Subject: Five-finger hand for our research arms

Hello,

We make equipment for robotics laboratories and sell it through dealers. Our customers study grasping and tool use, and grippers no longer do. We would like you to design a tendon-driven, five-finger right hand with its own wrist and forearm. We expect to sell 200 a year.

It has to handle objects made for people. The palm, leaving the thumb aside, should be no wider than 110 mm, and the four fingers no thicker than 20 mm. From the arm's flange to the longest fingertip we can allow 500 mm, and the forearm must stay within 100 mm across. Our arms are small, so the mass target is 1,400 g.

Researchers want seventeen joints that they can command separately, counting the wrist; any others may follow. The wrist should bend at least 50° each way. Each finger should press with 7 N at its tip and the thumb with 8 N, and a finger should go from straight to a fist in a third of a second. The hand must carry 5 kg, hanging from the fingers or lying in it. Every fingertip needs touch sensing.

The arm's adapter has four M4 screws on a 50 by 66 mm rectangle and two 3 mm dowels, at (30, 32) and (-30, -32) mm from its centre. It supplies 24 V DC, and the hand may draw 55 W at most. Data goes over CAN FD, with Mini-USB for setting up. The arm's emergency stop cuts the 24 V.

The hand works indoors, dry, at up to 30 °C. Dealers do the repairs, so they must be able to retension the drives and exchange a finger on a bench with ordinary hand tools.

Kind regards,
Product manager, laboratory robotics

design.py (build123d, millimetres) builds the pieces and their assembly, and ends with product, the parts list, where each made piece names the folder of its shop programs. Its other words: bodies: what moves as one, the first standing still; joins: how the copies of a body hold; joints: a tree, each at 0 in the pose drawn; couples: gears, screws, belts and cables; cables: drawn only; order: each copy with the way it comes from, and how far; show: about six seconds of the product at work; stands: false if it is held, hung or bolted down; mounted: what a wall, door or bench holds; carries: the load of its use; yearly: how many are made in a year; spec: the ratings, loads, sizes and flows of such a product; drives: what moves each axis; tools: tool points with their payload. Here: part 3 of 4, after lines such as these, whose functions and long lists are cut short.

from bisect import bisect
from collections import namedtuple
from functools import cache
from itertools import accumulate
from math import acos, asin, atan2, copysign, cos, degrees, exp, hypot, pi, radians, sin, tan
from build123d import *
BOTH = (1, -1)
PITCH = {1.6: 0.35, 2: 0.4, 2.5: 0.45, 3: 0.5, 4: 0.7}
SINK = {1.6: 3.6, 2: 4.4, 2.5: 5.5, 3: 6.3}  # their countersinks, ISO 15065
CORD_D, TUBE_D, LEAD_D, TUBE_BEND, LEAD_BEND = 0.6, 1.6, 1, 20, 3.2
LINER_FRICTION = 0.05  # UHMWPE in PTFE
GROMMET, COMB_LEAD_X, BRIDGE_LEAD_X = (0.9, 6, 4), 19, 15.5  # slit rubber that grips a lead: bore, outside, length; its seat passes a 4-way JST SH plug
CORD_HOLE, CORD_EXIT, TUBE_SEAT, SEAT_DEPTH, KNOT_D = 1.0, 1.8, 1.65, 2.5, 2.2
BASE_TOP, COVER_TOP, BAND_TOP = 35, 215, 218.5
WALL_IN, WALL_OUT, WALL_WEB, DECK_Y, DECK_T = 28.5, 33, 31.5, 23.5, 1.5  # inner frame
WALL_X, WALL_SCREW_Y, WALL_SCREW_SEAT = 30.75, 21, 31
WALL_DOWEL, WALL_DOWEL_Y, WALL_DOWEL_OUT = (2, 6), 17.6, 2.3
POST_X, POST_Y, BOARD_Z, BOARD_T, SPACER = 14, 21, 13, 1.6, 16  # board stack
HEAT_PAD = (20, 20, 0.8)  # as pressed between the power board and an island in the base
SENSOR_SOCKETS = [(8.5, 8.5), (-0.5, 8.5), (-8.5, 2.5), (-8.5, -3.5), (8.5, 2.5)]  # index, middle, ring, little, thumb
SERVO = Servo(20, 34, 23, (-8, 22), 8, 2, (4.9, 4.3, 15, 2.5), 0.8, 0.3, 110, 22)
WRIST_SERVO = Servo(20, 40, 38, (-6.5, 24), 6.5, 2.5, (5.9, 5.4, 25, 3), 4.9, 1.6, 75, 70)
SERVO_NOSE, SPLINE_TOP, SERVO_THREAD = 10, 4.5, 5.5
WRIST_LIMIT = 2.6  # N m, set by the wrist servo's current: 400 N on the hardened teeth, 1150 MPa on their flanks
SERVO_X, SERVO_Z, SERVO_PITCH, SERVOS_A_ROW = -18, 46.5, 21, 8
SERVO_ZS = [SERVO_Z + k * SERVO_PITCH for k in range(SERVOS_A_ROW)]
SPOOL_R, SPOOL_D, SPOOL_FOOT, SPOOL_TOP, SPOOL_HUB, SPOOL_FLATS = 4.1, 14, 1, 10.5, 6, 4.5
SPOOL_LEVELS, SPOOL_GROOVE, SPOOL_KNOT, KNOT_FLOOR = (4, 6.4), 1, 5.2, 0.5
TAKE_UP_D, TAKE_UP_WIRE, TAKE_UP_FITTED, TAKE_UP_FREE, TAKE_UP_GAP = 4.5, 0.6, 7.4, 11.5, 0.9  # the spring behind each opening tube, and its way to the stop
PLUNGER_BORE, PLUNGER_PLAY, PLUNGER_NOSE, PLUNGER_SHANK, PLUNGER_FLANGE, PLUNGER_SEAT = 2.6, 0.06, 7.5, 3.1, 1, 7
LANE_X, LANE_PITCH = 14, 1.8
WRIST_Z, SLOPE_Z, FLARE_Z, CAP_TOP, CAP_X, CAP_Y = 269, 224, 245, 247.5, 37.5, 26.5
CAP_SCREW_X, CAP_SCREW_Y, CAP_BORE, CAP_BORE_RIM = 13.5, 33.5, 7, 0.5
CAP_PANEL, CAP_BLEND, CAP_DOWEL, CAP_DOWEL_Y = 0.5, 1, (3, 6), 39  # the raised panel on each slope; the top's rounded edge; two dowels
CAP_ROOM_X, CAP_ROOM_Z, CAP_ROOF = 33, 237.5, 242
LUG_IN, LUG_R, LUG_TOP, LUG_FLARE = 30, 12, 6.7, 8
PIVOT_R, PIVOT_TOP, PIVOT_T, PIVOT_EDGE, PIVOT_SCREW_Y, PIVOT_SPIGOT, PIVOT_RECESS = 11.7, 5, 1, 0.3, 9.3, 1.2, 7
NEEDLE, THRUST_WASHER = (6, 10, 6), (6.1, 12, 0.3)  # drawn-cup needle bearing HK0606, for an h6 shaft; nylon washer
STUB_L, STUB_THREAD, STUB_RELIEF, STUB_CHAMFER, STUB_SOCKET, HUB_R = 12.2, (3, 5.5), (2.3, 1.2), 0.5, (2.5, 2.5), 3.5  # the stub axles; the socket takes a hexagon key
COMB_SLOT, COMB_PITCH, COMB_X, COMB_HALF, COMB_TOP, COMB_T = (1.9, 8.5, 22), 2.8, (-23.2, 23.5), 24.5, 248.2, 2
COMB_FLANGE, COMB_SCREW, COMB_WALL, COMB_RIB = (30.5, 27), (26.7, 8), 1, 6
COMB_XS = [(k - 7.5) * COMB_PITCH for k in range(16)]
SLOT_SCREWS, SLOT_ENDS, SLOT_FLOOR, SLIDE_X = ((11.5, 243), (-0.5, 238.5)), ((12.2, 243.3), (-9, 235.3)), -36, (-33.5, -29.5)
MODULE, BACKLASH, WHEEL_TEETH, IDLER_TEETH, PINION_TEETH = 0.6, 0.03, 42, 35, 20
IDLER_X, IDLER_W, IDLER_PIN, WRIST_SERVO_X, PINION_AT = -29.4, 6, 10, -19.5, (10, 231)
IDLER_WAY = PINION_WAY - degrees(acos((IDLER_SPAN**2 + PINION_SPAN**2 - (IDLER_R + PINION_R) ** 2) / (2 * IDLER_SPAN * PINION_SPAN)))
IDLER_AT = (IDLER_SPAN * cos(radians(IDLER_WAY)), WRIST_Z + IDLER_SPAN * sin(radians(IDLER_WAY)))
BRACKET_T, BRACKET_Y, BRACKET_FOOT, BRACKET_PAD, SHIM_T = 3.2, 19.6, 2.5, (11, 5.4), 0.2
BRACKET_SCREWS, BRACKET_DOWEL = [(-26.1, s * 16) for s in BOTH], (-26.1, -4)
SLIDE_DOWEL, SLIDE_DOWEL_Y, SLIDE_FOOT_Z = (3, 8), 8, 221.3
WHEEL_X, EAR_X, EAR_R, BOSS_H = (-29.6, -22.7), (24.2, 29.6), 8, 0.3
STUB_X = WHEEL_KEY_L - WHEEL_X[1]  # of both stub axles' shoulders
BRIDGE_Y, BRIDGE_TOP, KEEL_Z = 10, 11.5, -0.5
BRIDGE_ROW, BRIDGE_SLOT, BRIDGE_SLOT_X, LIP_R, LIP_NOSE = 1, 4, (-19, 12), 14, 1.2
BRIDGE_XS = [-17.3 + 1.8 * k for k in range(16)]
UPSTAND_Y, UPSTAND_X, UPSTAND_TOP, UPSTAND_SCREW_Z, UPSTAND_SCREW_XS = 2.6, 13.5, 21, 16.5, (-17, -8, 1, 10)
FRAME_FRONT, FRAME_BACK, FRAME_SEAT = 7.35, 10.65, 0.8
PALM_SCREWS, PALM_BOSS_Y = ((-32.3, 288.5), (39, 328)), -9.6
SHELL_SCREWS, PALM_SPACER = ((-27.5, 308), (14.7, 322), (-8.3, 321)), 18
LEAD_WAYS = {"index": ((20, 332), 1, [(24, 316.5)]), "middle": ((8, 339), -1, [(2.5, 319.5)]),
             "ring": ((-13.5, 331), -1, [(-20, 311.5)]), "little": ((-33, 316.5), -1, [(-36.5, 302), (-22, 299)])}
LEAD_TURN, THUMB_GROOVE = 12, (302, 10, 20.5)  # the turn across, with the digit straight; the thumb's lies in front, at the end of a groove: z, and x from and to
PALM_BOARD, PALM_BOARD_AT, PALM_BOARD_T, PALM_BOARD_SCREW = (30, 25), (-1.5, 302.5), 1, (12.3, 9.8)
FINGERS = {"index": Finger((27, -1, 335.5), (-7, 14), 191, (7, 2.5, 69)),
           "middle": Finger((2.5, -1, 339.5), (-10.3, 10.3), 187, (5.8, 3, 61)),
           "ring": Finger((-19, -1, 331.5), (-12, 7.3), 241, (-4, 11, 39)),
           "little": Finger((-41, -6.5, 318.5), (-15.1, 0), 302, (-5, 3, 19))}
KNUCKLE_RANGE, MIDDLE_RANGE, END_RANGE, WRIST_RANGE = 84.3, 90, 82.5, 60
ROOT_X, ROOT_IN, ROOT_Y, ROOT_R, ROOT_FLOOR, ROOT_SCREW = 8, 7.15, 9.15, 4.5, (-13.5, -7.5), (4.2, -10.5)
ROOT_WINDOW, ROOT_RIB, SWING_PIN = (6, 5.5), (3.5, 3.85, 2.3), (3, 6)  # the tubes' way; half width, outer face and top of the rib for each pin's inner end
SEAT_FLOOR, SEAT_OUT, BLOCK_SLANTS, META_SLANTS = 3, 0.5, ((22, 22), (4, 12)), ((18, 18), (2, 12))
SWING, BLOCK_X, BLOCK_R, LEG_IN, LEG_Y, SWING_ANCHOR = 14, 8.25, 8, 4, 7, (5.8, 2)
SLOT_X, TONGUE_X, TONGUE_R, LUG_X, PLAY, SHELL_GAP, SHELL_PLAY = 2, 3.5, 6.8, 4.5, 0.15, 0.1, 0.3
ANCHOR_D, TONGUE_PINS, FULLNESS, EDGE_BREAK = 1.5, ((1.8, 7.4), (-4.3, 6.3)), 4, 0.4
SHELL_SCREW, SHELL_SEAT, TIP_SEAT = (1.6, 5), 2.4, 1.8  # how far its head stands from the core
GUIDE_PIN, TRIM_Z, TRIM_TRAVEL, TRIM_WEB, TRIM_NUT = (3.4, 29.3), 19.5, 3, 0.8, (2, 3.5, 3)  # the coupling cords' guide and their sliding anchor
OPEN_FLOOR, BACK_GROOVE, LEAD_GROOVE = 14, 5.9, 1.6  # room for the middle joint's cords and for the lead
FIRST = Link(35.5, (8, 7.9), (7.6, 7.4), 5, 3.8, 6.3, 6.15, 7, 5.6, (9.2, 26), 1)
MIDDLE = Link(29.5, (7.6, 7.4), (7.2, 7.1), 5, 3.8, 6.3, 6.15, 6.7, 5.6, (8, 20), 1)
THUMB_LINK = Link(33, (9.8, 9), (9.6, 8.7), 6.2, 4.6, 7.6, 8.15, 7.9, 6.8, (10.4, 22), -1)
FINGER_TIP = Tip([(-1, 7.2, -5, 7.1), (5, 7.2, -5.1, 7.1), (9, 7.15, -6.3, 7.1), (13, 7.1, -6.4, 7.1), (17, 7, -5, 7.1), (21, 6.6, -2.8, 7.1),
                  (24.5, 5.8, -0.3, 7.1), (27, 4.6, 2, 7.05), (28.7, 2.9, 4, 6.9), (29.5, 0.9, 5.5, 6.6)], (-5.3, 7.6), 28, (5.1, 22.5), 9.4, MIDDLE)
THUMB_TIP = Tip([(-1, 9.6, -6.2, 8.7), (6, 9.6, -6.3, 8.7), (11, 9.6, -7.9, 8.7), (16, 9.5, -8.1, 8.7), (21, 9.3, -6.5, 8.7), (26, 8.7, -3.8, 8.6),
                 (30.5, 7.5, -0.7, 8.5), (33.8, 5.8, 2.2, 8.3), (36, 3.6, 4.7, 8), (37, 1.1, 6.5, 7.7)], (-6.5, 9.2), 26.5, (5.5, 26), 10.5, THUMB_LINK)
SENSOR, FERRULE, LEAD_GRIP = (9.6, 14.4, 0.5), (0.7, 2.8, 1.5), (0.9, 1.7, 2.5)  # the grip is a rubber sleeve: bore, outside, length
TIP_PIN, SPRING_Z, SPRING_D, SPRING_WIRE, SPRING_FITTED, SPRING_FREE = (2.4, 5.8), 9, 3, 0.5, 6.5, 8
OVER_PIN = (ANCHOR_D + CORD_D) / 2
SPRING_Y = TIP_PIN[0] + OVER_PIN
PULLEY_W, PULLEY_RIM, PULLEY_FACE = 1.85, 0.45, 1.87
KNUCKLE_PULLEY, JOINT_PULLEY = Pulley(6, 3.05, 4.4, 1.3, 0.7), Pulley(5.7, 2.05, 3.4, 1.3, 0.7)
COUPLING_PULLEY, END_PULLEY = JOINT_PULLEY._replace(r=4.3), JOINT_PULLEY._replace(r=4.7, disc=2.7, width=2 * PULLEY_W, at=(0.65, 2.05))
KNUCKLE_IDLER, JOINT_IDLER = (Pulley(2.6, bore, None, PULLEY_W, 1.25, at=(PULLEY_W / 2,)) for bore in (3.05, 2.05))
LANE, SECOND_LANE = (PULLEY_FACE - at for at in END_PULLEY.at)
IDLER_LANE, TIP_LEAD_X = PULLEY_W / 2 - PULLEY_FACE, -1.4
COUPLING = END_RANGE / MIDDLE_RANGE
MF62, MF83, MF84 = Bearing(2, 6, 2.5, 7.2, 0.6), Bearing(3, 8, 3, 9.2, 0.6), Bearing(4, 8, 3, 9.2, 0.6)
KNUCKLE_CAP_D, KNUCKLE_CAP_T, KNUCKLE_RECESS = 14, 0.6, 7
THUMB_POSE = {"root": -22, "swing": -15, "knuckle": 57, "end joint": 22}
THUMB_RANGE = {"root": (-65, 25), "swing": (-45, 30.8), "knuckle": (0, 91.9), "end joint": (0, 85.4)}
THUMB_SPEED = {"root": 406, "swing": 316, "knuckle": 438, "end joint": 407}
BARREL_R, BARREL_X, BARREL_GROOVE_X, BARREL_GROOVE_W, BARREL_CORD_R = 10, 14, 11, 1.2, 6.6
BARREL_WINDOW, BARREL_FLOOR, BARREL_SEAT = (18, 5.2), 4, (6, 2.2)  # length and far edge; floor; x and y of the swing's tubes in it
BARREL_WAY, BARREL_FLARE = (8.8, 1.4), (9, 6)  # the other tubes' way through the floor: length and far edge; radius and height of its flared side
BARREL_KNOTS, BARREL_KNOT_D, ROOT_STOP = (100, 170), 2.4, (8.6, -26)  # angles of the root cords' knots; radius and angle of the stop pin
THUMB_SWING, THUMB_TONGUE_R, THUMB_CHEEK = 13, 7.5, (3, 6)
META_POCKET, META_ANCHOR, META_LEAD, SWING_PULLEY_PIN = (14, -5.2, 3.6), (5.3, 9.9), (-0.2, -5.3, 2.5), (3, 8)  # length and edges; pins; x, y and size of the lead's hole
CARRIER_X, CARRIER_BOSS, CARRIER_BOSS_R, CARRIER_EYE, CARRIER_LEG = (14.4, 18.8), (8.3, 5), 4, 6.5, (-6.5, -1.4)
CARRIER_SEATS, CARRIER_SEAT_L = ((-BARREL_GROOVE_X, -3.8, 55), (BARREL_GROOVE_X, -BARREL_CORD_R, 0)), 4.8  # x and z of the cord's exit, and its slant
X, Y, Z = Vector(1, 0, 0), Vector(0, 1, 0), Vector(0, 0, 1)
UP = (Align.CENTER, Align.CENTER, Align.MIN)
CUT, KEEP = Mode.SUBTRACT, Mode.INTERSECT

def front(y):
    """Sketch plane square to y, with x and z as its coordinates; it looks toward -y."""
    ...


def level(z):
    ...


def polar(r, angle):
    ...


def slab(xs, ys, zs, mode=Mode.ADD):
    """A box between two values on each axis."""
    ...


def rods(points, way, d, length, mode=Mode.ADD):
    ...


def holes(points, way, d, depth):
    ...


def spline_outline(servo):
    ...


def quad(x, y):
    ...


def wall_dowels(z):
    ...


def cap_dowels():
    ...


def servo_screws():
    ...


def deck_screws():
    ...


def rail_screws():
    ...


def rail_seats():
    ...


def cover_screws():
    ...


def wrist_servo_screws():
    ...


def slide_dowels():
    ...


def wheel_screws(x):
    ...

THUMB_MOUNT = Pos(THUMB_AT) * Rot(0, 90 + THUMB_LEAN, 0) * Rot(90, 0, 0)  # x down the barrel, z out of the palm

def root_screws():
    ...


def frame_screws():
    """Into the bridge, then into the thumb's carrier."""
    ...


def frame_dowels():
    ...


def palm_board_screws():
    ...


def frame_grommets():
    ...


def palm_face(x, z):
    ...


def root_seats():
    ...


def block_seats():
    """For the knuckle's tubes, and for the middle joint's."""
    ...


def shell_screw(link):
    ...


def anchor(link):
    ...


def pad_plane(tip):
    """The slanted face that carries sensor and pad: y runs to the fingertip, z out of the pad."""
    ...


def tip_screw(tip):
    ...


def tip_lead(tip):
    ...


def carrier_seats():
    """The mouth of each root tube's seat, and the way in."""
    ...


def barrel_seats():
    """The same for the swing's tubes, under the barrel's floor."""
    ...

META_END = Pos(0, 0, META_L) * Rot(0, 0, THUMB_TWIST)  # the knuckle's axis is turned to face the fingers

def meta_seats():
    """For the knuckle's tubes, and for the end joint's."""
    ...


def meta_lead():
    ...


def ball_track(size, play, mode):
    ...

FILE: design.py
def inner_ring(size):
    with BuildPart() as part:
        rods([(0, 0, 0)], -Z, size.bore + 0.3 * (size.d - size.bore), size.w)
        ball_track(size, 0, Mode.ADD)
        holes([(0, 0, 0)], -Z, size.bore, size.w)
    return part.part


def outer_ring(size):
    """With its shields; the flange's outer face is z = 0."""
    with BuildPart() as part:
        rods([(0, 0, 0)], -Z, size.d, size.w)
        rods([(0, 0, 0)], -Z, size.flange, size.lip)
        holes([(0, 0, 0)], -Z, size.bore + 0.3 * (size.d - size.bore) + 0.1, size.w)
        ball_track(size, 0.05, CUT)
    return part.part


def servo_holes(servo):
    return [(x, s * servo.across, 0) for x in servo.along for s in BOTH]


def servo_case(servo):
    """Coreless motor, spur gears, magnetic encoder and driver; keyed bus sockets in the small one's far end and the large one's back."""
    end = servo.l - SERVO_NOSE
    with BuildPart() as part:
        with BuildSketch():
            with Locations((servo.l / 2 - SERVO_NOSE, 0)):
                RectangleRounded(servo.l, servo.w, 1.5)
        extrude(amount=-servo.h)
        Cylinder(4.5, 0.5, align=UP)
        holes([(0, 0, -3)], Z, servo.spline[0] + 0.1, 4)
        holes(servo_holes(servo), -Z, servo.thread, SERVO_THREAD)
        if servo == SERVO:
            for z in (-10, -16):
                slab((end - 4, end), (-5, 5), (z - 2, z + 2), CUT)
        else:
            slab((end - 10, end - 6), (-5, 5), (-servo.h, 4 - servo.h), CUT)
    return part.part


def servo_output(servo):
    with BuildPart() as part:
        rods([(0, 0, -2.9)], Z, servo.spline[0], 2.9 + SPOOL_FOOT)
        with BuildSketch(level(SPOOL_FOOT)):
            Polygon(*spline_outline(servo), align=None)
        extrude(amount=SPLINE_TOP - SPOOL_FOOT)
        holes([(0, 0, SPLINE_TOP)], -Z, servo.spline[3], SERVO_THREAD)
    return part.part

def spacer(d, flats, length):
    with BuildPart() as part:
        with BuildSketch():
            RegularPolygon(flats / 2, 6, major_radius=False)
        extrude(amount=length)
        rods([(0, 0, 0)], -Z, d, 6)
        holes([(0, 0, length)], -Z, d, 6)
    return part.part


def heat_pad():
    with BuildPart() as part:
        Box(*HEAT_PAD, align=UP)
    return part.part


def touch_sensor():
    with BuildPart() as part:
        Box(*SENSOR, align=UP)
    return part.part


# ---------------------------------------------------------------- pieces
BLACK, STEEL_BLACK, SHELL_PAINT, PAD_GREY = "#202022 anodised aluminium", "blackened steel", "#2a2a2c paint", "#323234 rubber"
A6061, A7075, A5052 = "aluminium 6061-T6", "aluminium 7075-T6", "aluminium 5052-H32"
MADE = [
    (A6061, BLACK, ["Base cap", "Side wall", "Top plate", "Tapered cap", "Pivot cap", "Knuckle cap"]),
    (A6061, "aluminium", ["Tube rail", "Servo bracket"]),
    (A7075, "aluminium", ["Spool", "Tension drum"]),
    ("alloy steel 42CrMo4", STEEL_BLACK, ["Idler slide"]),
    ("case-hardening steel 16MnCr5", STEEL_BLACK, ["Pinion", "Idler gear", "Wrist wheel", "Stub axle"]),
    ("stainless steel 304", "stainless steel", ["Mesh shim"]),
    (A5052, BLACK, ["Forearm cover"]),
    (A5052, "aluminium", ["Servo deck"]),
    (A7075, BLACK, ["Wrist bridge", "Palm frame", "Finger root", "Knuckle block", "First link", "Middle link", "Tip link",
                    "Thumb carrier", "Thumb barrel", "Thumb metacarpal", "Thumb link", "Thumb tip link"]),
    (A7075, BLACK, ["Knuckle pulley", "Joint pulley", "Coupling pulley", "End pulley"]),
    ("brass C360", "brass", ["Knuckle idler", "Joint idler", "Tube plunger"]),
    ("PA12", SHELL_PAINT, ["Cord comb", "Palm plate", "Back shell", "First shell", "Middle shell", "Tip shell", "Thumb shell", "Thumb tip shell"]),
    ("rubber NBR", PAD_GREY, ["Palm pad", "First pad", "Middle pad", "Tip pad", "Thumb pad", "Thumb tip pad"]),
    ("spring steel", "steel", ["Pawl spring", "Coupling spring", "Take-up spring"]),
    ("FR4", "green", ["Power board", "Controller board", "Palm board"]),
]
pieces = {name: {"folder": name.lower().replace(" ", "_").replace("-", "_"), "material": material, "finish": finish} for material, finish, names in MADE for name in names}
pieces["Pawl spring"]["flexible"] = True


def thread(male, d, start, end, pitch=None):
    return {"male": male, "d": d, "pitch": pitch or PITCH[d], "from": list(start), "to": list(end)}


pieces["Stub axle"]["threads"] = [thread(True, STUB_THREAD[0], (0, 0, -STUB_RELIEF[1]), (0, 0, -STUB_THREAD[1]))]
pieces["Wrist bridge"]["threads"] = [thread(False, STUB_THREAD[0], (s * STUB_X, 0, 0), (-s * BRIDGE_SLOT_X[0], 0, 0)) for s in BOTH]


def bought(name, what, finish, **more):
    pieces[name] = {"bought": what, "finish": finish, **more}


for name, d, length, finish in (("Cover screw", 3, 6, STEEL_BLACK), ("Palm screw", 3, 12, "#707072 steel"), ("Sunk screw M2.5x6", 2.5, 6, STEEL_BLACK), ("Sunk screw M2.5x8", 2.5, 8, STEEL_BLACK),
                                ("Sunk screw M2x4", 2, 4, STEEL_BLACK), ("Sunk screw M2x6", 2, 6, STEEL_BLACK), ("Sunk screw M2x8", 2, 8, STEEL_BLACK), ("Shell screw", *SHELL_SCREW, STEEL_BLACK)):
    bought(name, f"countersunk cross-head screw ISO 7046 M{d}x{length}", finish, material="steel", threads=[thread(True, d, (0, 0, (d - SINK[d]) / 2), (0, 0, -length))])
for size in ("M2.5x6", "M2.5x8", "M2.5x10", "M3x12", "M4x6"):
    bought(f"Cap screw {size}", f"ISO4762 {size}", STEEL_BLACK)
for size in ("1.5x6", "1.5x8", "1.5x12", "1.5x14"):
    bought(f"Pin {size}", f"coiled spring pin ISO 8750 {size}", STEEL_BLACK, material="spring steel")
# g6 slides through the ball bearings' rings by hand; h6 runs in the needle bearings; m6 locates
for fit, sizes in (("g6", ("2x12", "2x16", "3x14", "4x10")), ("h6", ("6x10",)), ("m6", ("2x6", "3x6", "3x8"))):
    for size in sizes:
        bought(f"Pin {size}", f"hardened and ground pin {size}, {fit}", STEEL_BLACK, material="bearing steel 100Cr6")
for d, length in (SWING_PIN, SWING_PULLEY_PIN):
    bought(f"Swing pin {d}x{length}", f"hardened and ground pin {d}x{length}, g6", STEEL_BLACK, material="bearing steel 100Cr6")
BEARINGS = {"MF62": MF62, "MF83": MF83, "MF84": MF84}
for name, size in BEARINGS.items():
    for part in ("inner", "outer"):
        bought(f"{name} {part} ring", f"flanged ball bearing {name}ZZ {size.bore}x{size.d}x{size.w}", "steel", material="steel")
for name, servo in (("Servo", SERVO), ("Wrist servo", WRIST_SERVO)):
    what = f"bus servo {servo.w}x{servo.l}x{servo.h}, 12 V, {servo.stall} Nm at stall, {servo.rated} Nm rated, {servo.rpm} rpm, 12-bit encoder"
    bought(f"{name} case", what, "black plastic", grams=servo.grams, threads=[thread(False, servo.thread, p, (*p[:2], -SERVO_THREAD)) for p in servo_holes(servo)])
    bought(f"{name} output", what, "steel", grams=1, threads=[thread(False, servo.spline[3], (0, 0, SPLINE_TOP), (0, 0, SPLINE_TOP - SERVO_THREAD))])
bought("Needle bearing", "drawn-cup needle roller bearing HK0606 6x10x6", "steel", material="steel", grams=1.5)
bought("Thrust washer", "nylon thrust washer 6.1x12x0.3", "black plastic", material="PA6")
bought("Pinion bush", "oiled sintered bronze bush 8x10x2.5", "bronze", material="sintered bronze")
bought("Pan screw M2x4", "ISO7045 M2x4", "stainless steel")
bought("Spool washer", "large washer ISO 7093 M2.5, 2.7x8x0.8", "stainless steel", material="stainless steel 304")
bought("Insert M3", "INSERT M3x4", "brass")
bought("Insert M2", "INSERT M2x3", "brass")
bought("Grommet", "slit rubber grommet sleeve {}x{}x{}".format(*GROMMET), "black rubber", material="rubber")
bought("Lead grip", "slit rubber cable sleeve {}x{}x{}".format(*LEAD_GRIP), "black rubber", material="rubber")
bought("Trim nut", "round knurled nut M2, 3.5x3", "brass", material="brass", threads=[thread(False, 2, (0, 0, 0), (0, 0, TRIM_NUT[2]))])
for name, d, length in (("Board spacer", 2.5, SPACER), ("Palm spacer", 2, PALM_SPACER)):
    bought(name, f"hexagon spacer M{d}x{length}, male-female", "aluminium", material="aluminium", threads=[thread(True, d, (0, 0, 0), (0, 0, -6)), thread(False, d, (0, 0, length), (0, 0, length - 6))])
bought("Touch sensor", "piezoresistive touch array 6x12, 9.6x14.4, with I2C read-out, 3.3 V", "#b5742a plastic", material="polyimide", grams=0.2)
bought("Cord ferrule", "ferrule 2.8x1.5 for 0.6 mm cord, held by a knot on the cable", "brass", material="brass")
bought("Heat pad", "soft heat-conducting silicone pad 20x20x1, 3 W/(m K), pressed to 0.8", "#8a8a8c rubber", material="rubber", grams=1)

# ---------------------------------------------------------------- where each copy stands, what holds it, and when it goes in
places, bodies, joins = {}, {"forearm": []}, []
joints, couples, drives, cables, fingertips = [], [], [], [], []
HOME = Location()


def numbers(vector):
    return [round(v, 4) for v in Vector(vector)]


def point(frame, *p):
    return (frame * Pos(*p)).position


def heading(frame, way):
    return point(frame, way) - frame.position


def facing(at, way):
    return Plane(Vector(at), z_dir=way).location


def copy_of(piece, body, place):
    places.setdefault(piece, []).append(place)
    name = f"{piece}-{len(places[piece])}"
    bodies.setdefault(body, []).append(name)
    return name


class Stage:
    """A run of assembly steps; points and directions are given in the frame that it stands at."""

    def __init__(self, name, body, frame=HOME):
        self.name, self.body, self.frame, self.steps = name, body, frame, []

    def at(self, body, frame):
        """The same run of steps, going on at another body."""
        other = Stage(self.name, body, frame)
        other.steps = self.steps
        return other

    def step(self, copies, way=None, travel=0, **more):
        if way is not None:
            more.update({"from": numbers(heading(self.frame, way)), "travel": travel})
        self.steps.append({"put": copies, **more})

    def put(self, piece, place=HOME, way=None, travel=30, held=None, **more):
        name = copy_of(piece, self.body, self.frame * place)
        self.step([name], way, travel, **more)
        if held:
            joins.append([name, *held])
        return name

    def screws(self, piece, points, way, travel=16):
        """Screws whose heads look toward way."""
        self.step([copy_of(piece, self.body, self.frame * facing(p, way)) for p in points], way, travel)

    def pin(self, d, length, middle, way, into, travel=24, held="glue", kind="Pin"):
        """Coiled pins grip by their own spring; solid ones are set in retaining compound, unless they are pressed or lie shut in."""
        held = "press" if d == ANCHOR_D else held
        return self.put(f"{kind} {d}x{length}", facing(Vector(middle) - way * length / 2, way), way, travel, held and (into, held))

    def bearings(self, size, centre, way, half, into, shaft_body):
        """A pair, flanges outward; their inner rings turn with the shaft."""
        for s in BOTH:
            place = self.frame * facing(Vector(centre) + way * s * half, way * s)
            outer, inner = copy_of(f"{size} outer ring", self.body, place), copy_of(f"{size} inner ring", shaft_body, place)
            self.step([outer, inner], way * s, 10)
            joins.append([outer, into, "glue"])

    def pulleys(self, kinds, centre, axis, way):
        for kind, s in zip(kinds, BOTH):
            self.put(kind, facing(Vector(centre) + axis * s * PULLEY_FACE, axis * -s), way, 16)

    def take(self, other, way=None, travel=0, **more):
        self.steps.append({"group": other.name, "steps": other.steps})
        self.step([f"@{other.name}"], way, travel, **more)


def hinge(name, on, moves, frame, axis, span=None, pose=0):
    joints.append({"name": name, "type": "hinge", "on": on, "moves": moves, "at": numbers(frame.position), "axis": numbers(heading(frame, axis))})
    if span:
        joints[-1]["range"] = [round(end - pose, 2) for end in span]


def cable(d, finish, marks, bend):
    """Straight runs from mark to mark (body, point), with a bend of that radius at each, or the widest that fits; a mark with a direction is passed as it is.
    A mark on two bodies is a bend that flexes between them."""
    runs = [b[1] - a[1] for a, b in zip(marks, marks[1:])]
    turns = [0, *(max(tan(radians(a.get_angle(b)) / 2), 0.05) for a, b in zip(runs, runs[1:])), 0]
    through = [(*marks[0], runs[0].normalized())[:3]]
    for k, (body, corner, *way) in enumerate(marks[1:-1]):
        if way:
            through.append((body, corner, *way))
            continue
        lead = turns[k + 1] * min(bend, *(0.97 * runs[j].length / (turns[j] + turns[j + 1]) for j in (k, k + 1)))
        before, after = runs[k].normalized(), runs[k + 1].normalized()
        near, far = body if isinstance(body, tuple) else (body, body)
        through += [(near, corner - before * lead, before), (far, corner + after * lead, after)]
    through.append((*marks[-1], runs[-1].normalized())[:3])
    cables.append({"d": d, "finish": finish, "through": [[body, numbers(p), numbers(way)] for body, p, way in through]})
    return cables[-1]["through"]


def marks(body, frame, *points):
    return [(body, point(frame, *p)) for p in points]


def on_rim(body, frame, lane, r, angle, way):
    """On a joint's pulley: 0 degrees is the pad side, 90 the far end, 180 the back."""
    c, s = polar(1, angle)
    return body, point(frame, lane, -r * c, r * s), heading(frame, Vector(0, s, c) * way)


def wrap(on, moves, frame, lane, r, enter, end, pose, span, way):
    """A cord meets a pulley at an angle of the link before it, and lies on it up to an angle of the link that it moves."""
    first, stays = enter + pose, enter + span[way > 0]
    end = first + way * max(way * (end - first), 6)
    count = int(max(way * (end - stays) + 24, 0) // 30)
    angles = [stays + (end - stays) * k / count for k in range(count)] + [end]
    return [on_rim(on, frame, lane, r, first, way)] + [on_rim(moves, frame, lane, r, a, way) for a in angles if way * (a - first) > 5]


def to_pin(on, moves, frame, lane, r, enter, pose, span, pin, way):
    """Round a pulley, leaving it on the tangent to a point (y, z); way is 1 from the front over the far end, -1 from the back."""
    y, z = pin
    end = degrees(atan2(z, -y)) % 360 - way * degrees(acos(r / hypot(y, z)))
    return wrap(on, moves, frame, lane, r, enter, end, pose, span, way) + marks(moves, frame, (lane, y, z))


def past_idler(on, moves, frame, slants, pose, span):
    """Two cords pass a joint. The bending one takes a whole turn round the idler, and the opening one comes in on a slant, so neither can lift off it."""
    r, (first, second) = JOINT_IDLER.r, (IDLER_LANE + s * (JOINT_IDLER.groove - CORD_D) / 2 for s in BOTH)
    turn = wrap(on, moves, frame, first, r, -slants[0], 270, pose, span, 1) + [on_rim(moves, frame, second, r, angle, 1) for angle in (315, 355)]
    return turn, wrap(on, moves, frame, second, r, 180 + slants[1], 185, pose, span, -1)


def loose_turn(x, y, z, d, start, way):
    """A whole turn of lead in the palm, which draws smaller as its digit takes lead from it; it ends a lead's thickness further forward."""
    angles = [start + way * 90 * k for k in range(5)]
    return [("palm", Vector(x + d / 2 * c, y - 1.1 * LEAD_D * k / 4, z + d / 2 * u), Vector(-u, 0, c) * way) for k, angle in enumerate(angles) for c, u in [polar(1, angle)]]


def beside(pin, gap=1.1):
    """Where a cord's knot lies against its anchor pin."""
    return tuple(v * (1 - gap / hypot(*pin)) for v in pin)


def seats_in(body, frame, seats):
    return [(body, point(frame, mouth), heading(frame, way)) for mouth, way in seats]


main = Stage("hand", "forearm")
CORD, SHEATH, WIRE = "#3a3a3c cord", "black plastic", "black rubber"

# All screws into metal go in with medium thread-locker.
# The base and its boards; with eight screws out it comes off downward, boards and all
base = main.put("Base cap")
main.put("Heat pad", Pos(0, 0, BOARD_Z - HEAT_PAD[2]), Z, 40, (base, "glue"))
main.put("Power board", Pos(0, 0, BOARD_Z), Z, 40)
main.screws("Board spacer", [(x, y, BOARD_Z + BOARD_T) for x, y in quad(POST_X, POST_Y)], Z, 40)
CONTROL_Z = BOARD_Z + BOARD_T + SPACER
main.put("Controller board", Pos(0, 0, CONTROL_Z), Z, 25)
main.screws("Cap screw M2.5x6", [(x, y, CONTROL_Z + BOARD_T) for x, y in quad(POST_X, POST_Y)], Z, 25)
for foot in wall_dowels(BASE_TOP):
    main.pin(*WALL_DOWEL, Vector(foot) + Z * (WALL_DOWEL[1] / 2 - WALL_DOWEL_OUT - 0.3), Z, base, 10)
walls = [main.put("Side wall", Rot(0, 0, turn), Z, 15) for turn in (0, 180)]
main.screws("Cap screw M2.5x8", [(x, y, WALL_SCREW_SEAT) for x, y in quad(WALL_X, WALL_SCREW_Y)], -Z, 42)

# Two rows of servos
ROWS = [Rot(0, 0, turn) * front(-DECK_Y).location for turn in (0, 180)]
ROW_JOBS = [["little swing", "little knuckle", "little middle joint", "thumb swing", "thumb knuckle", "thumb end joint", "thumb root", "index swing"],
            ["ring swing", "ring knuckle", "ring middle joint", "middle swing", "middle knuckle", "middle middle joint", "index middle joint", "index knuckle"]]
# The tubes run up the deck in two layers, fan out beside the wrist servo, and lean in over its edge: z and each layer's y at three places; y and slope in the comb
FAN, FAN_LEAN = ((206.5, (27, 28.7)), (213, (26.2, 27.9)), (234.5, (24.7, 26.4))), (16.3, 57)
servos, cord_starts = {}, {}
for side_, (frame, jobs) in enumerate(zip(ROWS, ROW_JOBS)):
    row = Stage(("front row", "back row")[side_], "forearm", frame)
    row.put("Servo deck")
    row.put("Tube rail", HOME, Z, 15)
    row.screws("Sunk screw M2x6", rail_screws(), -Z)
    seats, turn, y_sign = rail_seats(), Rot(0, 0, 180 * side_), 2 * side_ - 1
    for piece in ("Take-up spring", "Tube plunger"):
        row.step([copy_of(piece, "forearm", frame * facing(seat, X)) for seat in seats[1::2]], X, 16)
    for k, z in enumerate(SERVO_ZS):
        slot = SERVOS_A_ROW - 1 - k
        job = jobs[k if side_ else slot]
        spool_body, axis = f"{job} spool", frame * Pos(SERVO_X, z)
        case, output = copy_of("Servo case", "forearm", axis), copy_of("Servo output", spool_body, axis)
        row.step([case, output], -Z, 10)
        spool = row.at(spool_body, axis)
        servos[job] = [case, output]
        spool.put("Spool", HOME, Z, 10)
        spool.put("Tension drum", HOME, Z, 10)
        spool.put("Pawl spring", HOME, Z, 10)
        spool.put("Spool washer", Pos(0, 0, SPOOL_TOP), Z, 10)
        spool.screws("Cap screw M2.5x10", [(0, 0, SPOOL_TOP + 0.8)], Z)
        hinge(spool_body, "forearm", spool_body, axis, Z)
        cord_starts[job] = []
        for j, s in enumerate(BOTH):
            x, y, h = seats[2 * k + j]
            lane, hole = LANE_X + slot * LANE_PITCH, 2 * slot + j
            comb_x, bridge_x = COMB_XS[hole], BRIDGE_XS[15 - hole if side_ else hole]
            mouth, depth = (x + TAKE_UP_FITTED + PLUNGER_FLANGE, PLUNGER_SEAT) if j else (x, SEAT_DEPTH)
            tube = marks("forearm", frame, (mouth - depth + 0.1, y, h)) + seats_in("forearm", frame, [((mouth, y, h), X)])
            (z0, y0), (z1, y1), (z2, y2) = ((height, -layers[j]) for height, layers in FAN)
            tube += marks("forearm", frame, (lane, y, h)) + marks("forearm", turn, (lane, y0, z0), (lane, y1, z1 + 0.3 * slot), (comb_x, y2, z2))
            tube += seats_in("forearm", turn, [((comb_x, -FAN_LEAN[0], COMB_TOP - COMB_T / 2), (0, *polar(1, FAN_LEAN[1])))])
            tube += seats_in("palm", HOME, [((bridge_x, y_sign * BRIDGE_ROW, WRIST_Z + BRIDGE_TOP - 3), Z)])
            cord_starts[job].append((axis, tube))
    row.screws("Sunk screw M2x6", [(x, y, DECK_T) for x, y in servo_screws()], Z)
    main.take(row, path=[numbers(heading(frame, Y * 8)), numbers(heading(frame, Z * 50))])
    main.at("forearm", frame).screws("Sunk screw M2x4", [(x, y, DECK_T) for x, y in deck_screws()], Z)
for k, foot in enumerate(wall_dowels(COVER_TOP)):
    main.pin(*WALL_DOWEL, Vector(foot) + Z * (WALL_DOWEL_OUT - WALL_DOWEL[1] / 2), Z, walls[k // 2], 10)
top_plate = main.put("Top plate", HOME, Z, 15)
for foot in (*cap_dowels(), (*BRACKET_DOWEL, BAND_TOP)):
    main.pin(*CAP_DOWEL, foot, Z, top_plate, 10)
main.screws("Sunk screw M2.5x8", [(x, y, BAND_TOP) for x, y in quad(WALL_X, WALL_SCREW_Y)], Z)

# The wrist's drive, and the cap


def in_mesh(teeth, mate, mate_turn, way):
    """How far a gear is turned to mesh with its mate, from whose centre it lies in the direction way."""
    return way + 180 - (0.5 - (way - mate_turn) * mate / 360 % 1) * 360 / teeth


def gear_at(x, centre, turn, way):
    return Plane((x, *centre), x_dir=(0, *polar(1, turn)), z_dir=way).location


IDLER_TURN = in_mesh(IDLER_TEETH, WHEEL_TEETH, 0, IDLER_WAY)
PINION_TURN = in_mesh(PINION_TEETH, IDLER_TEETH, IDLER_TURN, degrees(atan2(PINION_AT[1] - IDLER_AT[1], PINION_AT[0] - IDLER_AT[0])))
IDLER_AXIS, PINION_AXIS = gear_at(IDLER_X, IDLER_AT, IDLER_TURN, X), gear_at(WRIST_SERVO_X, PINION_AT, PINION_TURN, -X)
wrist_drive = Stage("wrist drive", "forearm")
bracket = wrist_drive.put("Servo bracket")
wrist_drive.put("Pinion bush", facing((WRIST_SERVO_X - BRACKET_T, *PINION_AT), X), -X, 10, (bracket, "press"))
for foot in slide_dowels():
    wrist_drive.pin(*SLIDE_DOWEL, Vector(foot) + X * 0.3, -X, bracket, 10)
wrist_servo = [copy_of("Wrist servo case", "forearm", gear_at(WRIST_SERVO_X, PINION_AT, 180, -X)), copy_of("Wrist servo output", "wrist pinion", PINION_AXIS)]
wrist_drive.step(wrist_servo, X, 10)
wrist_drive.screws("Sunk screw M2.5x8", wrist_servo_screws(), -X)
main.put("Mesh shim", HOME, Z, 10)
main.take(wrist_drive, Z, 25)
main.screws("Sunk screw M2.5x6", [(x, y, BAND_TOP + BRACKET_FOOT) for x, y in BRACKET_SCREWS], Z, 25)
wrist_pinion = main.at("wrist pinion", PINION_AXIS).put("Pinion", HOME, Z, 15)
stage = Stage("idler", "wrist idler", IDLER_AXIS)
idler_gear = stage.put("Idler gear")
stage.put("Needle bearing", HOME, Z, 10, (idler_gear, "press"))
carriage = Stage("idler on its slide", "forearm")
slide = carriage.put("Idler slide")
carriage.put("Pinion bush", facing((SLIDE_X[1], *PINION_AT), -X), X, 10, (slide, "press"))
carriage.pin(NEEDLE[0], IDLER_PIN, (SLIDE_X[0] + IDLER_PIN / 2, *IDLER_AT), X, slide, held="press")
carriage.take(stage, X, 10)
main.take(carriage, -X, 15)
main.screws("Sunk screw M2x8", [(SLIDE_X[0], 0, SLIDE_FOOT_Z)], -X)
cap_stage = Stage("cap", "forearm")
cap = cap_stage.put("Tapered cap")
comb = cap_stage.put("Cord comb", HOME, -Z, 35)
cap_stage.screws("Cap screw M2.5x6", [(COMB_SCREW[0], s * COMB_SCREW[1], CAP_ROOF - COMB_T) for s in BOTH], -Z, 30)
cap_stage.put("Grommet", Pos(COMB_LEAD_X, 0, COMB_TOP + 1 - GROMMET[2]), Z, 8, (comb, "press"))
for s in BOTH:
    cap_stage.put("Needle bearing", facing((s * (LUG_IN + PLAY), 0, WRIST_Z), X * s), X * s, 10, (cap, "press"))
main.take(cap_stage, Z, 40)
main.screws("Cap screw M3x12", [(x, y, SLOPE_Z) for x, y in quad(CAP_SCREW_X, CAP_SCREW_Y)], Z, 35)
main.screws("Cap screw M4x6", [(SLOT_FLOOR, y, z) for y, z in SLOT_SCREWS], -X)
WRIST = Pos(0, 0, WRIST_Z)
hinge("wrist", "forearm", "palm", WRIST, X, (-WRIST_RANGE, WRIST_RANGE))
hinge("wrist pinion", "forearm", "wrist pinion", PINION_AXIS, -Z)
hinge("wrist idler", "forearm", "wrist idler", IDLER_AXIS, Z)
WRIST_GAIN = 0.92 * WHEEL_TEETH / PINION_TEETH  # two greased meshes
drives.append({"joint": "wrist", "by": wrist_servo, "rated": round(WRIST_SERVO.rated * WRIST_GAIN, 1), "peak": round(WRIST_LIMIT * WRIST_GAIN, 1), "speed": 172})

# The palm
hand = Stage("palm", "palm")
palm_frame = hand.put("Palm frame")
for seat in frame_grommets():
    hand.put("Grommet", facing(seat, -Y), -Y, 8, (palm_frame, "press"))
THUMB_GRIP = Vector(PALM_BOARD_AT[0] + PALM_BOARD[0] / 2, FRAME_FRONT + LEAD_GROOVE / 2, THUMB_GROOVE[0])
hand.put("Lead grip", facing(THUMB_GRIP, X), -Y, 5, (palm_frame, "glue"))
hand.put("Palm board", front(FRAME_BACK + PALM_BOARD_T).location * Pos(PALM_BOARD_AT), Y, 10)
hand.screws("Pan screw M2x4", [(x, y + PALM_BOARD_T, z) for x, y, z in palm_board_screws()], Y)
# Each tube's way through the palm: how far it rises above the wrist axis, the corners of its bends, and how far out from its seat it turns in
PALM_WAYS = {
    "index swing": ((17.5, (12, -3, 294.5), 7), (16.5, (15, -0.5, 301.5), 4.5)),
    "index knuckle": ((17, (15.5, 0.5, 297), 6.5), (17, (15, 2.5, 299.5), 7.5)),
    "index middle joint": ((16, (17, -5, 307), 10.5), (15, (10, 2.5, 296), 9)),
    "middle swing": ((18, (1.5, -4, 303.5), 5), (12, (-6.5, 1, 283), 2)),
    "middle knuckle": ((16, (-1, 1, 295), 6.5), (12.5, (-2.5, 2, 297), 9.5)),
    "middle middle joint": ((19.5, (1.5, -2.5, 310.5), 1), (13, (0.5, 3, 309), 3.5)),
    "ring swing": ((16.5, (-15.5, -2.5, 301.5), 3.5), (16.5, (-21.5, 0, 301.5), 4)),
    "ring knuckle": ((18, (-15.5, -0.5, 302), 7.5), (17.5, (-17.5, 2, 309.5), 4)),
    "ring middle joint": ((18, (-14, -4, 303.5), 6.5), (18, (-15, 1, 305), 5)),
    "little swing": ((18, (-28, -4, 293.5), 7), (17, (-23.5, -1, 293), 12.5)),
    "little knuckle": ((18, (-24.5, -7, 293.5), 10.5), (20, (-34.5, -4, 297.5), 5.5)),
    "little middle joint": ((21, (-24.5, -9, 293), 13), (23.5, (-33.5, -7, 293.5), 6.5)),
    "thumb root": ((20.5, (8.5, 2, 301.5), (12.5, 1, 317), 3.5), (16.5, (4, 2.5, 292.5), (3.5, -2.5, 301.5), 3.5)),
    "thumb swing": ((19.5, (1, -4, 297), (11, -4.5, 299.5), 9), (15, (-2.5, -7, 298.5), (17.5, 0.5, 312.5), 5)),
    "thumb knuckle": ((14, (-1.5, -4, 294), (17, -7.5, 301.5), 8.5), (21, (3, -3.5, 309), (25.5, -8, 303), 6)),
    "thumb end joint": ((23.5, (11.5, -4, 304), (21.5, -9, 303), 8.5), (25.5, (15, -1.5, 303.5), (26, -7, 304), 7)),
}


def tendon(job, on, moves, frame, axis, span, pose, speed, radius, seats, ends, gates=((), ())):
    """One driven joint: its hinge, its servo, and two opposed cords in unbroken tubes, which may pass gates on the way to their seats; the first cord bends it.
    The ratchet is wound up until the plunger stands a click from its stop, and the take-up spring then keeps both cords at about 13 N."""
    hinge(job, on, moves, frame, axis, span, pose)
    ratio, turning = radius / SPOOL_R, []
    couples.append({"follows": f"{job} spool", "drive": job, "ratio": round(ratio, 3), "cable": True})
    for (spool, arm), (rise, *bends, out), (body, mouth, way), gate, end, s, h in zip(cord_starts[job], PALM_WAYS[job], seats, gates, ends, BOTH, SPOOL_LEVELS):
        paid_out = max(-s * ratio * (limit - pose) for limit in span)
        rim = [(f"{job} spool", *polar(1, 100 + paid_out)), ("forearm", 0, 1)]
        wound = [(owner, point(spool, SPOOL_R * c, SPOOL_R * s * u, h), heading(spool, Vector(u, -s * c))) for owner, c, u in rim]
        seat, passed = (body, mouth + way * (SEAT_DEPTH - 0.1)), [*gate, (body, mouth, way)]
        palm = marks("palm", HOME, (arm[-1][1].X, arm[-1][1].Y, WRIST_Z + rise), *bends) + [(("palm", passed[0][0]), passed[0][1] - passed[0][2] * out)]
        tube = cable(TUBE_D, SHEATH, arm + palm + passed + [seat], TUBE_BEND)
        turning.append(sum(radians(Vector(a[2]).get_angle(Vector(b[2]))) for a, b in zip(tube, tube[1:])))
        first, last = cable(CORD_D, CORD, wound, SPOOL_R), cable(CORD_D, CORD, [seat, *end], radius)
        cables[-2:] = [{"d": CORD_D, "finish": CORD, "through": first + tube + last[1:]}]
    gain = ratio * exp(-LINER_FRICTION * max(turning))
    drives.append({"joint": job, "by": servos[job], "rated": round(SERVO.rated * gain, 2), "peak": round(SERVO.stall * gain, 2), "speed": speed})


def sensor_lead(k, way):
    """From its socket on the palm board to a fingertip; it is laid in from the side, with sensor and plug on."""
    x, z = PALM_BOARD_AT[0] + SENSOR_SOCKETS[k][0], PALM_BOARD_AT[1] + SENSOR_SOCKETS[k][1]
    cable(LEAD_D, WIRE, marks("palm", HOME, (x, FRAME_BACK - 4.5, z), (x, 2.6, z)) + way, LEAD_BEND)


def into_tip(body, frame, tip):
    """Beside the end pulley, in front of its hub, and through the grip to the sensor."""
    x, y = tip_lead(tip)
    return marks(body, frame, (TIP_LEAD_X, y, 0), (x, y, tip.seat[1]), (x, y, tip.seat[1] + (y - tip.seat[0] - 0.7) / tan(radians(tip.lean))))


def close_link(stage, core, shell, pad, link):
    stage.put(shell, HOME, Y, 20)
    stage.screws("Shell screw", [(link.screwed * (LUG_X + SHELL_SEAT), *shell_screw(link))], X * link.screwed, 10)
    stage.put(pad, HOME, -Y, 2, (core, "glue"))


def close_tip(stage, core, shell, pad, tip, newtons):
    seat = pad_plane(tip)
    fingertips.append((core, newtons, stage.frame * seat.location * Pos(0, tip.sensor)))
    stage.put("Lead grip", Pos(*tip_lead(tip), tip.seat[1] + 0.4), -Y, 8, (core, "glue"))
    stage.put(shell, HOME, Y, 20)  # it comes off by its screw, and leaves pad and sensor on the core
    stage.screws("Shell screw", [(tip.link.screwed * (tip.core[0] + TIP_SEAT), *tip_screw(tip))], X * tip.link.screwed, 10)
    stage.put("Touch sensor", seat.location * Pos(0, tip.sensor), seat.z_dir, 5, (core, "glue"))
    stage.put(pad, seat.location, seat.z_dir, 5, (core, "glue"))


CROSSING = degrees(asin((COUPLING_PULLEY.r + END_PULLEY.r) / MIDDLE.length))  # of the coupling cords, to their link
GUIDE_AT = Vector(-GUIDE_PIN[0], GUIDE_PIN[1] - FIRST.length)
GUIDED = degrees(atan2(GUIDE_AT.Y, GUIDE_AT.X) + acos((COUPLING_PULLEY.r + OVER_PIN) / GUIDE_AT.length))  # where the straightening cord meets its pulley
LEAD_ON_IDLER = JOINT_IDLER.r + PULLEY_RIM + LEAD_D / 2
ROOT_GATES = (((LANE, -1.1), (LANE, 1.1)), ((IDLER_LANE, -1.85), (IDLER_LANE, -0.1)))  # where the knuckle's and the middle joint's tubes lie in the root's window

for number, (name, finger) in enumerate(FINGERS.items()):
    swing, bend, curl = finger.pose
    R = Pos(finger.at)
    K = R * Rot(0, swing, 0)
    F = K * Pos(0, 0, SWING) * Rot(bend, 0, 0)
    M = F * Pos(0, 0, FIRST.length) * Rot(curl, 0, 0)
    T = M * Pos(0, 0, MIDDLE.length) * Rot(curl * COUPLING, 0, 0)
    kb, fb, mb, tb = (f"{name} {part}" for part in ("knuckle block", "first link", "middle link", "tip"))
    digit = Stage(f"{name} finger", "palm", R)
    root = digit.put("Finger root")
    on_block, on_first, on_middle, on_tip = digit.at(kb, K), digit.at(fb, F), digit.at(mb, M), digit.at(tb, T)

    stage = Stage(kb, kb, K)
    block = stage.put("Knuckle block")
    stage.bearings("MF83", (0, 0, 0), Y, LEG_Y, block, "palm")
    stage.bearings("MF83", (0, 0, SWING), X, TONGUE_X + PLAY + MF83.w, block, fb)
    for s in BOTH:
        stage.pin(ANCHOR_D, 14, (s * SWING_ANCHOR[0], 0, SWING_ANCHOR[1]), Y, block)
    digit.take(stage, Z, 15)
    for s in BOTH:
        digit.pin(*SWING_PIN, (0, s * (ROOT_WINDOW[1] + SWING_PIN[1]) / 2, 0), Y * s, root, 8, kind="Swing pin")

    stage = Stage(fb, fb, F)
    first = stage.put("First link")
    for y, z in TONGUE_PINS:
        stage.pin(ANCHOR_D, 6, (0, y, z), X, first)
    stage.pin(ANCHOR_D, 12, (0, *GUIDE_PIN), X, first)
    stage.put("Trim nut", facing((SLOT_X, 0, TRIM_Z), -X), Y, 10)  # slid along its slot, it sets the tip straight
    stage.screws("Pan screw M2x4", [(SLOT_X + TRIM_WEB, 0, TRIM_Z)], X, 10)
    stage.pulleys(("Knuckle pulley", "Knuckle idler"), (0, 0, 0), X, -Z)
    on_first.take(stage, Z, 18)
    on_first.pin(3, 14, (0, 0, 0), X, first, held=None)
    for s in BOTH:
        on_block.put("Knuckle cap", facing((s * (BLOCK_X - KNUCKLE_CAP_T), 0, SWING), X * s), X * s, 5, (block, "glue"))

    stage = Stage(mb, mb, M)
    middle = stage.put("Middle link")
    stage.bearings("MF62", (0, 0, 0), X, LUG_X, middle, fb)
    stage.pin(ANCHOR_D, 8, (0, *anchor(MIDDLE)), X, middle)
    stage.pulleys(("Coupling pulley", "Joint pulley"), (0, 0, 0), X, -Z)
    on_first.take(stage, Z, 15)
    on_first.pin(2, 12, (0, 0, FIRST.length), X, first, held=None)

    stage = Stage(tb, tb, T)
    tip = stage.put("Tip link")
    stage.bearings("MF62", (0, 0, 0), X, LUG_X, tip, mb)
    stage.pin(ANCHOR_D, 8, (0, *TIP_PIN), X, tip)
    stage.pulleys(("End pulley",), (0, 0, 0), X, -Z)
    stage.put("Coupling spring", Pos(SECOND_LANE, SPRING_Y, SPRING_Z), Y, 8)
    stage.put("Cord ferrule", Pos(SECOND_LANE, SPRING_Y, SPRING_Z + SPRING_FITTED), Y, 8)
    on_middle.take(stage, Z, 15)
    on_middle.pin(2, 12, (0, 0, MIDDLE.length), X, middle, held=None)

    close_link(on_first, first, "First shell", "First pad", FIRST)
    close_link(on_middle, middle, "Middle shell", "Middle pad", MIDDLE)
    close_tip(on_tip, tip, "Tip shell", "Tip pad", FINGER_TIP, 7)
    hand.take(digit, -Y, 30)
    hand.screws("Sunk screw M2x6", root_screws()[2 * number : 2 * number + 2], Y)

    tendon(f"{name} swing", "palm", kb, R, Y, finger.swing, swing, finger.speed, SWING_ANCHOR[0], seats_in("palm", R, root_seats()),
           [marks("palm", R, (mouth.X, 0, ROOT_FLOOR[1] + 0.3)) + marks(kb, K, (mouth.X, 0, SWING_ANCHOR[1] - 1.1)) for mouth, _ in root_seats()])
    seats = [seats_in(kb, K, pair) for pair in block_seats()]
    gates = [[seats_in("palm", R, [((x, y, ROOT_FLOOR[1] - 2), Z)]) for x, y in pair] for pair in ROOT_GATES]
    r, knot, span = KNUCKLE_PULLEY.r, beside(TONGUE_PINS[0]), (0, KNUCKLE_RANGE)
    tendon(f"{name} knuckle", kb, fb, F, X, span, bend, 444, r, seats[0],
           [to_pin(kb, fb, F, LANE, r, 90 - s * (90 + slant), bend, span, knot, s) for slant, s in zip(BLOCK_SLANTS[0], BOTH)], gates[0])
    idler = past_idler(kb, fb, F, BLOCK_SLANTS[1], bend, span)
    lead = marks(kb, K, (0.05, LEG_Y + 0.5, SWING - 5.9), (0.05, LEAD_ON_IDLER + 0.1, SWING - 3.4)) + wrap(kb, fb, F, 0.05, LEAD_ON_IDLER, 181, 176, bend, span, -1)
    r, knot, span = JOINT_PULLEY.r, beside(anchor(MIDDLE)), (0, MIDDLE_RANGE)
    tendon(f"{name} middle joint", fb, mb, M, X, span, curl, 450, r, seats[1],
           [turn + to_pin(fb, mb, M, -LANE, r, 90 - 95 * s, curl, span, knot, s) for turn, s in zip(idler, BOTH)], gates[1])

    # Two crossed cords make the end joint follow. The closing one is tied to the tip's pin and bears the load. The straightening one is led round the guide pin,
    # so that it still wraps the coupling pulley by 6 degrees in a fist, and runs straight into its spring.
    end_span, end_pose, r = (0, END_RANGE), curl * COUPLING, COUPLING_PULLEY.r
    hinge(f"{name} end joint", mb, tb, T, X, end_span, end_pose)
    couples.append({"follows": f"{name} end joint", "drive": f"{name} middle joint", "ratio": round(COUPLING, 4), "cable": True})
    guide, (closing, opening) = F * Pos(0, *GUIDE_PIN), (LANE + s * CORD_D / 2 for s in BOTH)
    from_nut = lambda x, *angles: marks(fb, F, (x, (TRIM_NUT[1] + CORD_D) / 2, TRIM_Z)) + [on_rim(fb, guide, x, OVER_PIN, angle, -1) for angle in angles]
    cable(CORD_D, CORD, from_nut(closing, 186) + wrap(fb, mb, M, LANE, r, 179, 180 - CROSSING, curl, span, -1)
          + to_pin(mb, tb, T, LANE, END_PULLEY.r, -CROSSING, end_pose, end_span, beside(TIP_PIN), 1), r)
    cable(CORD_D, CORD, from_nut(opening, 193, 147, 180 + GUIDED) + wrap(fb, mb, M, LANE, r, GUIDED, CROSSING, curl, span, 1)
          + wrap(mb, tb, T, SECOND_LANE, END_PULLEY.r, 180 + CROSSING, 168, end_pose, end_span, -1)
          + marks(tb, T, (SECOND_LANE, SPRING_Y, TIP_PIN[1] + 0.1), (SECOND_LANE, SPRING_Y, SPRING_Z + SPRING_FITTED + FERRULE[2])), OVER_PIN)

    # The lead is gripped in the frame and in the tip. Between them a fist takes 10 mm from its loose turn, which can give 16.
    ((turn_x, turn_z), s, corners_on), (x, y, z) = LEAD_WAYS[name], frame_grommets()[number]
    d, behind = LEAD_TURN - radians(LEAD_ON_IDLER * bend + LEAD_BEND * curl) / pi, FRAME_BACK + 0.6 * LEAD_D
    way = marks("palm", HOME, (x, FRAME_BACK - GROMMET[2] - LEAD_BEND, z), (x, y + LEAD_BEND, z), *[(u, y + 1.5, v) for u, v in corners_on[-2::-1]])
    way += loose_turn(turn_x, behind + 1.1 * LEAD_D, turn_z, d, 90 - 90 * s, s) + marks("palm", HOME, (turn_x + s * d / 2, behind, finger.at[2] + 5.5)) + lead
    way += marks(fb, F, (0, 3.3, TONGUE_PINS[0][1]), (0, 2.6, TRIM_Z), (0, 1.9, GUIDE_PIN[1])) + wrap(fb, mb, M, 0, LEAD_BEND, 192, 168, curl, span, -1)
    sensor_lead(number, way + marks(mb, M, (0, 1.7, 7.5), (TIP_LEAD_X, -1.2, MIDDLE.length - 7)) + into_tip(tb, T, FINGER_TIP))

# The thumb
root_turn, swing, bend, curl = THUMB_POSE.values()
B = THUMB_MOUNT * Rot(root_turn, 0, 0)
C = B * Pos(0, 0, THUMB_SWING) * Rot(0, swing, 0)
M = C * META_END * Rot(bend, 0, 0)
T = M * Pos(0, 0, THUMB_LINK.length) * Rot(curl, 0, 0)
bb, cb, mb, tb = "thumb barrel", "thumb metacarpal", "thumb link", "thumb tip"
digit = Stage("thumb", "palm", THUMB_MOUNT)
carrier = digit.put("Thumb carrier")
digit.bearings("MF84", (0, 0, 0), X, CARRIER_X[0] + MF84.w, carrier, bb)
stage = Stage(bb, bb, B)
barrel = stage.put("Thumb barrel")
stage.bearings("MF83", (0, 0, THUMB_SWING), Y, THUMB_CHEEK[1], barrel, cb)
swing_pulley = stage.at(cb, B).put("Knuckle pulley", facing((0, BARREL_SEAT[1] + KNUCKLE_PULLEY.disc / 2, THUMB_SWING), -Y), Z, 16)
digit.take(stage, Z, 30)
on_barrel, on_meta, on_link, on_tip = digit.at(bb, B), digit.at(cb, C), digit.at(mb, M), digit.at(tb, T)
for s in BOTH:
    on_barrel.pin(4, 10, (s * CARRIER_X[0], 0, 0), X * s, barrel)
on_barrel.pin(ANCHOR_D, 8, (1 - BARREL_X - 0.1, *polar(*ROOT_STOP)), -X, barrel, 10)
meta = on_meta.put("Thumb metacarpal", HOME, Z, 25)
on_meta.pin(*SWING_PIN, (0, -THUMB_CHEEK[0] - SWING_PIN[1] / 2, 0), -Y, meta, 10, kind="Swing pin")
stub = on_meta.pin(*SWING_PULLEY_PIN, (0, THUMB_CHEEK[0] - PULLEY_W - PLAY + SWING_PULLEY_PIN[1] / 2, 0), Y, meta, 12, kind="Swing pin")
joins.append([swing_pulley, stub, "glue"])
for s in BOTH:
    on_meta.pin(ANCHOR_D, 14, (s * META_ANCHOR[0], 0, META_ANCHOR[1]), Y, meta)
stage = Stage(mb, mb, M)
link = stage.put("Thumb link")
stage.bearings("MF62", (0, 0, 0), X, LUG_X, link, cb)
stage.pin(ANCHOR_D, 8, (0, *anchor(THUMB_LINK)), X, link)
stage.pulleys(("Joint pulley", "Joint idler"), (0, 0, 0), X, -Z)
on_meta.take(stage, Z, 20)
digit.at(cb, C * META_END).pin(2, 16, (0, 0, 0), X, meta)
stage = Stage(tb, tb, T)
tip = stage.put("Thumb tip link")
stage.bearings("MF62", (0, 0, 0), X, LUG_X, tip, mb)
stage.pin(ANCHOR_D, 8, (0, *anchor(THUMB_LINK)), X, tip)
stage.pulleys(("End pulley",), (0, 0, 0), X, -Z)
on_link.take(stage, Z, 20)
on_link.pin(2, 16, (0, 0, THUMB_LINK.length), X, link, held=None)
close_link(on_link, link, "Thumb shell", "Thumb pad", THUMB_LINK)
close_tip(on_tip, tip, "Thumb tip shell", "Thumb tip pad", THUMB_TIP, 8)
hand.take(digit, -Y, 30)
hand.screws("Sunk screw M2.5x8", frame_screws()[len(UPSTAND_SCREW_XS) :], Y)

r, span = BARREL_CORD_R, THUMB_RANGE["root"]
tendon("thumb root", "palm", bb, THUMB_MOUNT, X, span, root_turn, THUMB_SPEED["root"], r, seats_in("palm", THUMB_MOUNT, carrier_seats()),
       [wrap("palm", bb, B, x, r, 180 - 90 * s - slant, knot - 12 * s, root_turn, span, s) for (x, _, slant), knot, s in zip(CARRIER_SEATS, BARREL_KNOTS, BOTH)])
r, span = KNUCKLE_PULLEY.r, THUMB_RANGE["swing"]
tendon("thumb swing", bb, cb, C, Y, span, swing, THUMB_SPEED["swing"], r, seats_in(bb, B, barrel_seats()),  # each cord goes to the pin on the far side, so it wraps the pulley throughout
       [to_pin(bb, cb, C * Rot(0, 0, 90), BARREL_SEAT[1], r, 90 - 90 * s, swing, span, (s * (META_ANCHOR[0] - 0.9), META_ANCHOR[1] - 0.6), s) for s in BOTH])
BARREL_GATES = (((0.6, -2), (1.9, -0.2)), ((-1.4, -2), (-0.3, -0.1)))  # where the knuckle's and the end joint's tubes lie in the barrel's floor
seats = [seats_in(cb, C, pair) for pair in meta_seats()]
gates = [[seats_in(bb, B, [((x, y, BARREL_FLARE[1]), Z)]) for x, y in pair] for pair in BARREL_GATES]
r, knot, span = JOINT_PULLEY.r, beside(anchor(THUMB_LINK)), THUMB_RANGE["knuckle"]
tendon("thumb knuckle", cb, mb, M, X, span, bend, THUMB_SPEED["knuckle"], r, seats[0],
       [to_pin(cb, mb, M, LANE, r, 90 - s * (90 + slant), bend, span, knot, s) for slant, s in zip(META_SLANTS[0], BOTH)], gates[0])
idler = past_idler(cb, mb, M, META_SLANTS[1], bend, span)
r, span = END_PULLEY.r, THUMB_RANGE["end joint"]
tendon("thumb end joint", mb, tb, T, X, span, curl, THUMB_SPEED["end joint"], r, seats[1],
       [turn + to_pin(mb, tb, T, SECOND_LANE, r, 90 - 94 * s, curl, span, knot, s) for turn, s in zip(idler, BOTH)], gates[1])
# the thumb's lead is threaded through the metacarpal before its contacts go into their plug
(z, _, x), d = THUMB_GROOVE, LEAD_TURN - 1
way = marks("palm", HOME, (1, 2, z - 1.5), (2.5, THUMB_GRIP.Y, z)) + seats_in("palm", HOME, [(THUMB_GRIP + X * LEAD_GRIP[2], X)]) + loose_turn(x, FRAME_FRONT - 0.6 * LEAD_D, z + d / 2, d, -90, 1)
way += marks("palm", THUMB_MOUNT, (2.2, -8.8, -20.3), (-3.3, -8.8, -10.5)) + marks(bb, B, (-3.3, -4, -3), (-3.3, -1.6, BARREL_FLARE[1] - 2)) + marks(cb, C, (-3.5, -1.6, 6))
way += seats_in(cb, C, [(meta_lead() - Z * SEAT_FLOOR / 2, Z)]) + seats_in(mb, M, [((0.05, -1.8, 8), (0, *polar(1, 80)))])
sensor_lead(4, way + marks(mb, M, (-0.2, -1, 13), (TIP_LEAD_X, -1.5, THUMB_LINK.length - 8)) + into_tip(tb, T, THUMB_TIP))

# The bridge, the palm's covers, and the hand on its wrist
stage = Stage("bridge", "palm", WRIST)
bridge = stage.put("Wrist bridge")
wheel = stage.put("Wrist wheel", HOME, -X, 10)
stage.screws("Sunk screw M2.5x8", wheel_screws(WHEEL_X[0]), -X)
stage.put("Grommet", Pos(BRIDGE_LEAD_X, 0, BRIDGE_TOP - GROMMET[2]), Z, 8, (bridge, "press"))
for s, x, face in zip(BOTH, (EAR_X[1], WHEEL_X[0]), (bridge, wheel)):
    stage.put("Thrust washer", facing((x, 0, 0), X * s), X * s, 5, (face, "glue"))
hand.take(stage, -Z, 20)
for mouth in frame_dowels():
    hand.pin(*WALL_DOWEL, Vector(mouth) - Y * WALL_DOWEL[1] / 2, Y, bridge, 10)
hand.screws("Sunk screw M2.5x8", frame_screws()[: len(UPSTAND_SCREW_XS)], Y)
stage = Stage("back", "palm")
back = stage.put("Back shell")
for x, z in PALM_SCREWS:
    stage.put("Insert M3", facing((x, PALM_BOSS_Y, z), -Y), -Y, 8, (back, "press"))
for x, z in SHELL_SCREWS:
    stage.put("Insert M2", facing((x, FRAME_BACK, z), -Y), -Y, 30, (back, "press"))
hand.take(stage, Y, 40)
hand.screws("Palm spacer", [(x, FRAME_FRONT, z) for x, z in SHELL_SCREWS], -Y, 30)
stage = Stage("front", "palm")
plate = stage.put("Palm plate")
stage.put("Palm pad", HOME, -Y, 5, (plate, "glue"))
hand.take(stage, path=[[0, -19, 0], [-100, 0, 0]])
hand.screws("Palm screw", [palm_face(x, z) + Y * 0.3 for x, z in PALM_SCREWS], -Y, 14)
main.take(hand, Z, 30)
couples.append({"follows": "wrist idler", "drive": "wrist", "ratio": -WHEEL_TEETH / IDLER_TEETH, "between": [idler_gear, wheel]})
couples.append({"follows": "wrist pinion", "drive": "wrist idler", "ratio": -IDLER_TEETH / PINION_TEETH, "between": [wrist_pinion, idler_gear]})
for s in BOTH:  # with both stub axles unscrewed, the hand lifts out from between the lugs
    main.at("palm", WRIST).screws("Stub axle", [(s * STUB_X, 0, 0)], X * s, 20)
    main.put("Pivot cap", Plane((s * CAP_X, 0, WRIST_Z), x_dir=Y * s, z_dir=X * s).location, X * s, 10)
    main.screws("Pan screw M2x4", [(s * (CAP_X + PIVOT_T), y * PIVOT_SCREW_Y, WRIST_Z) for y in BOTH], X * s)
for turn in (0, 180):
    covers = main.at("forearm", Rot(0, 0, turn))
    covers.put("Forearm cover", HOME, -Y, 45)
    covers.screws("Cover screw", cover_screws(), -Y)
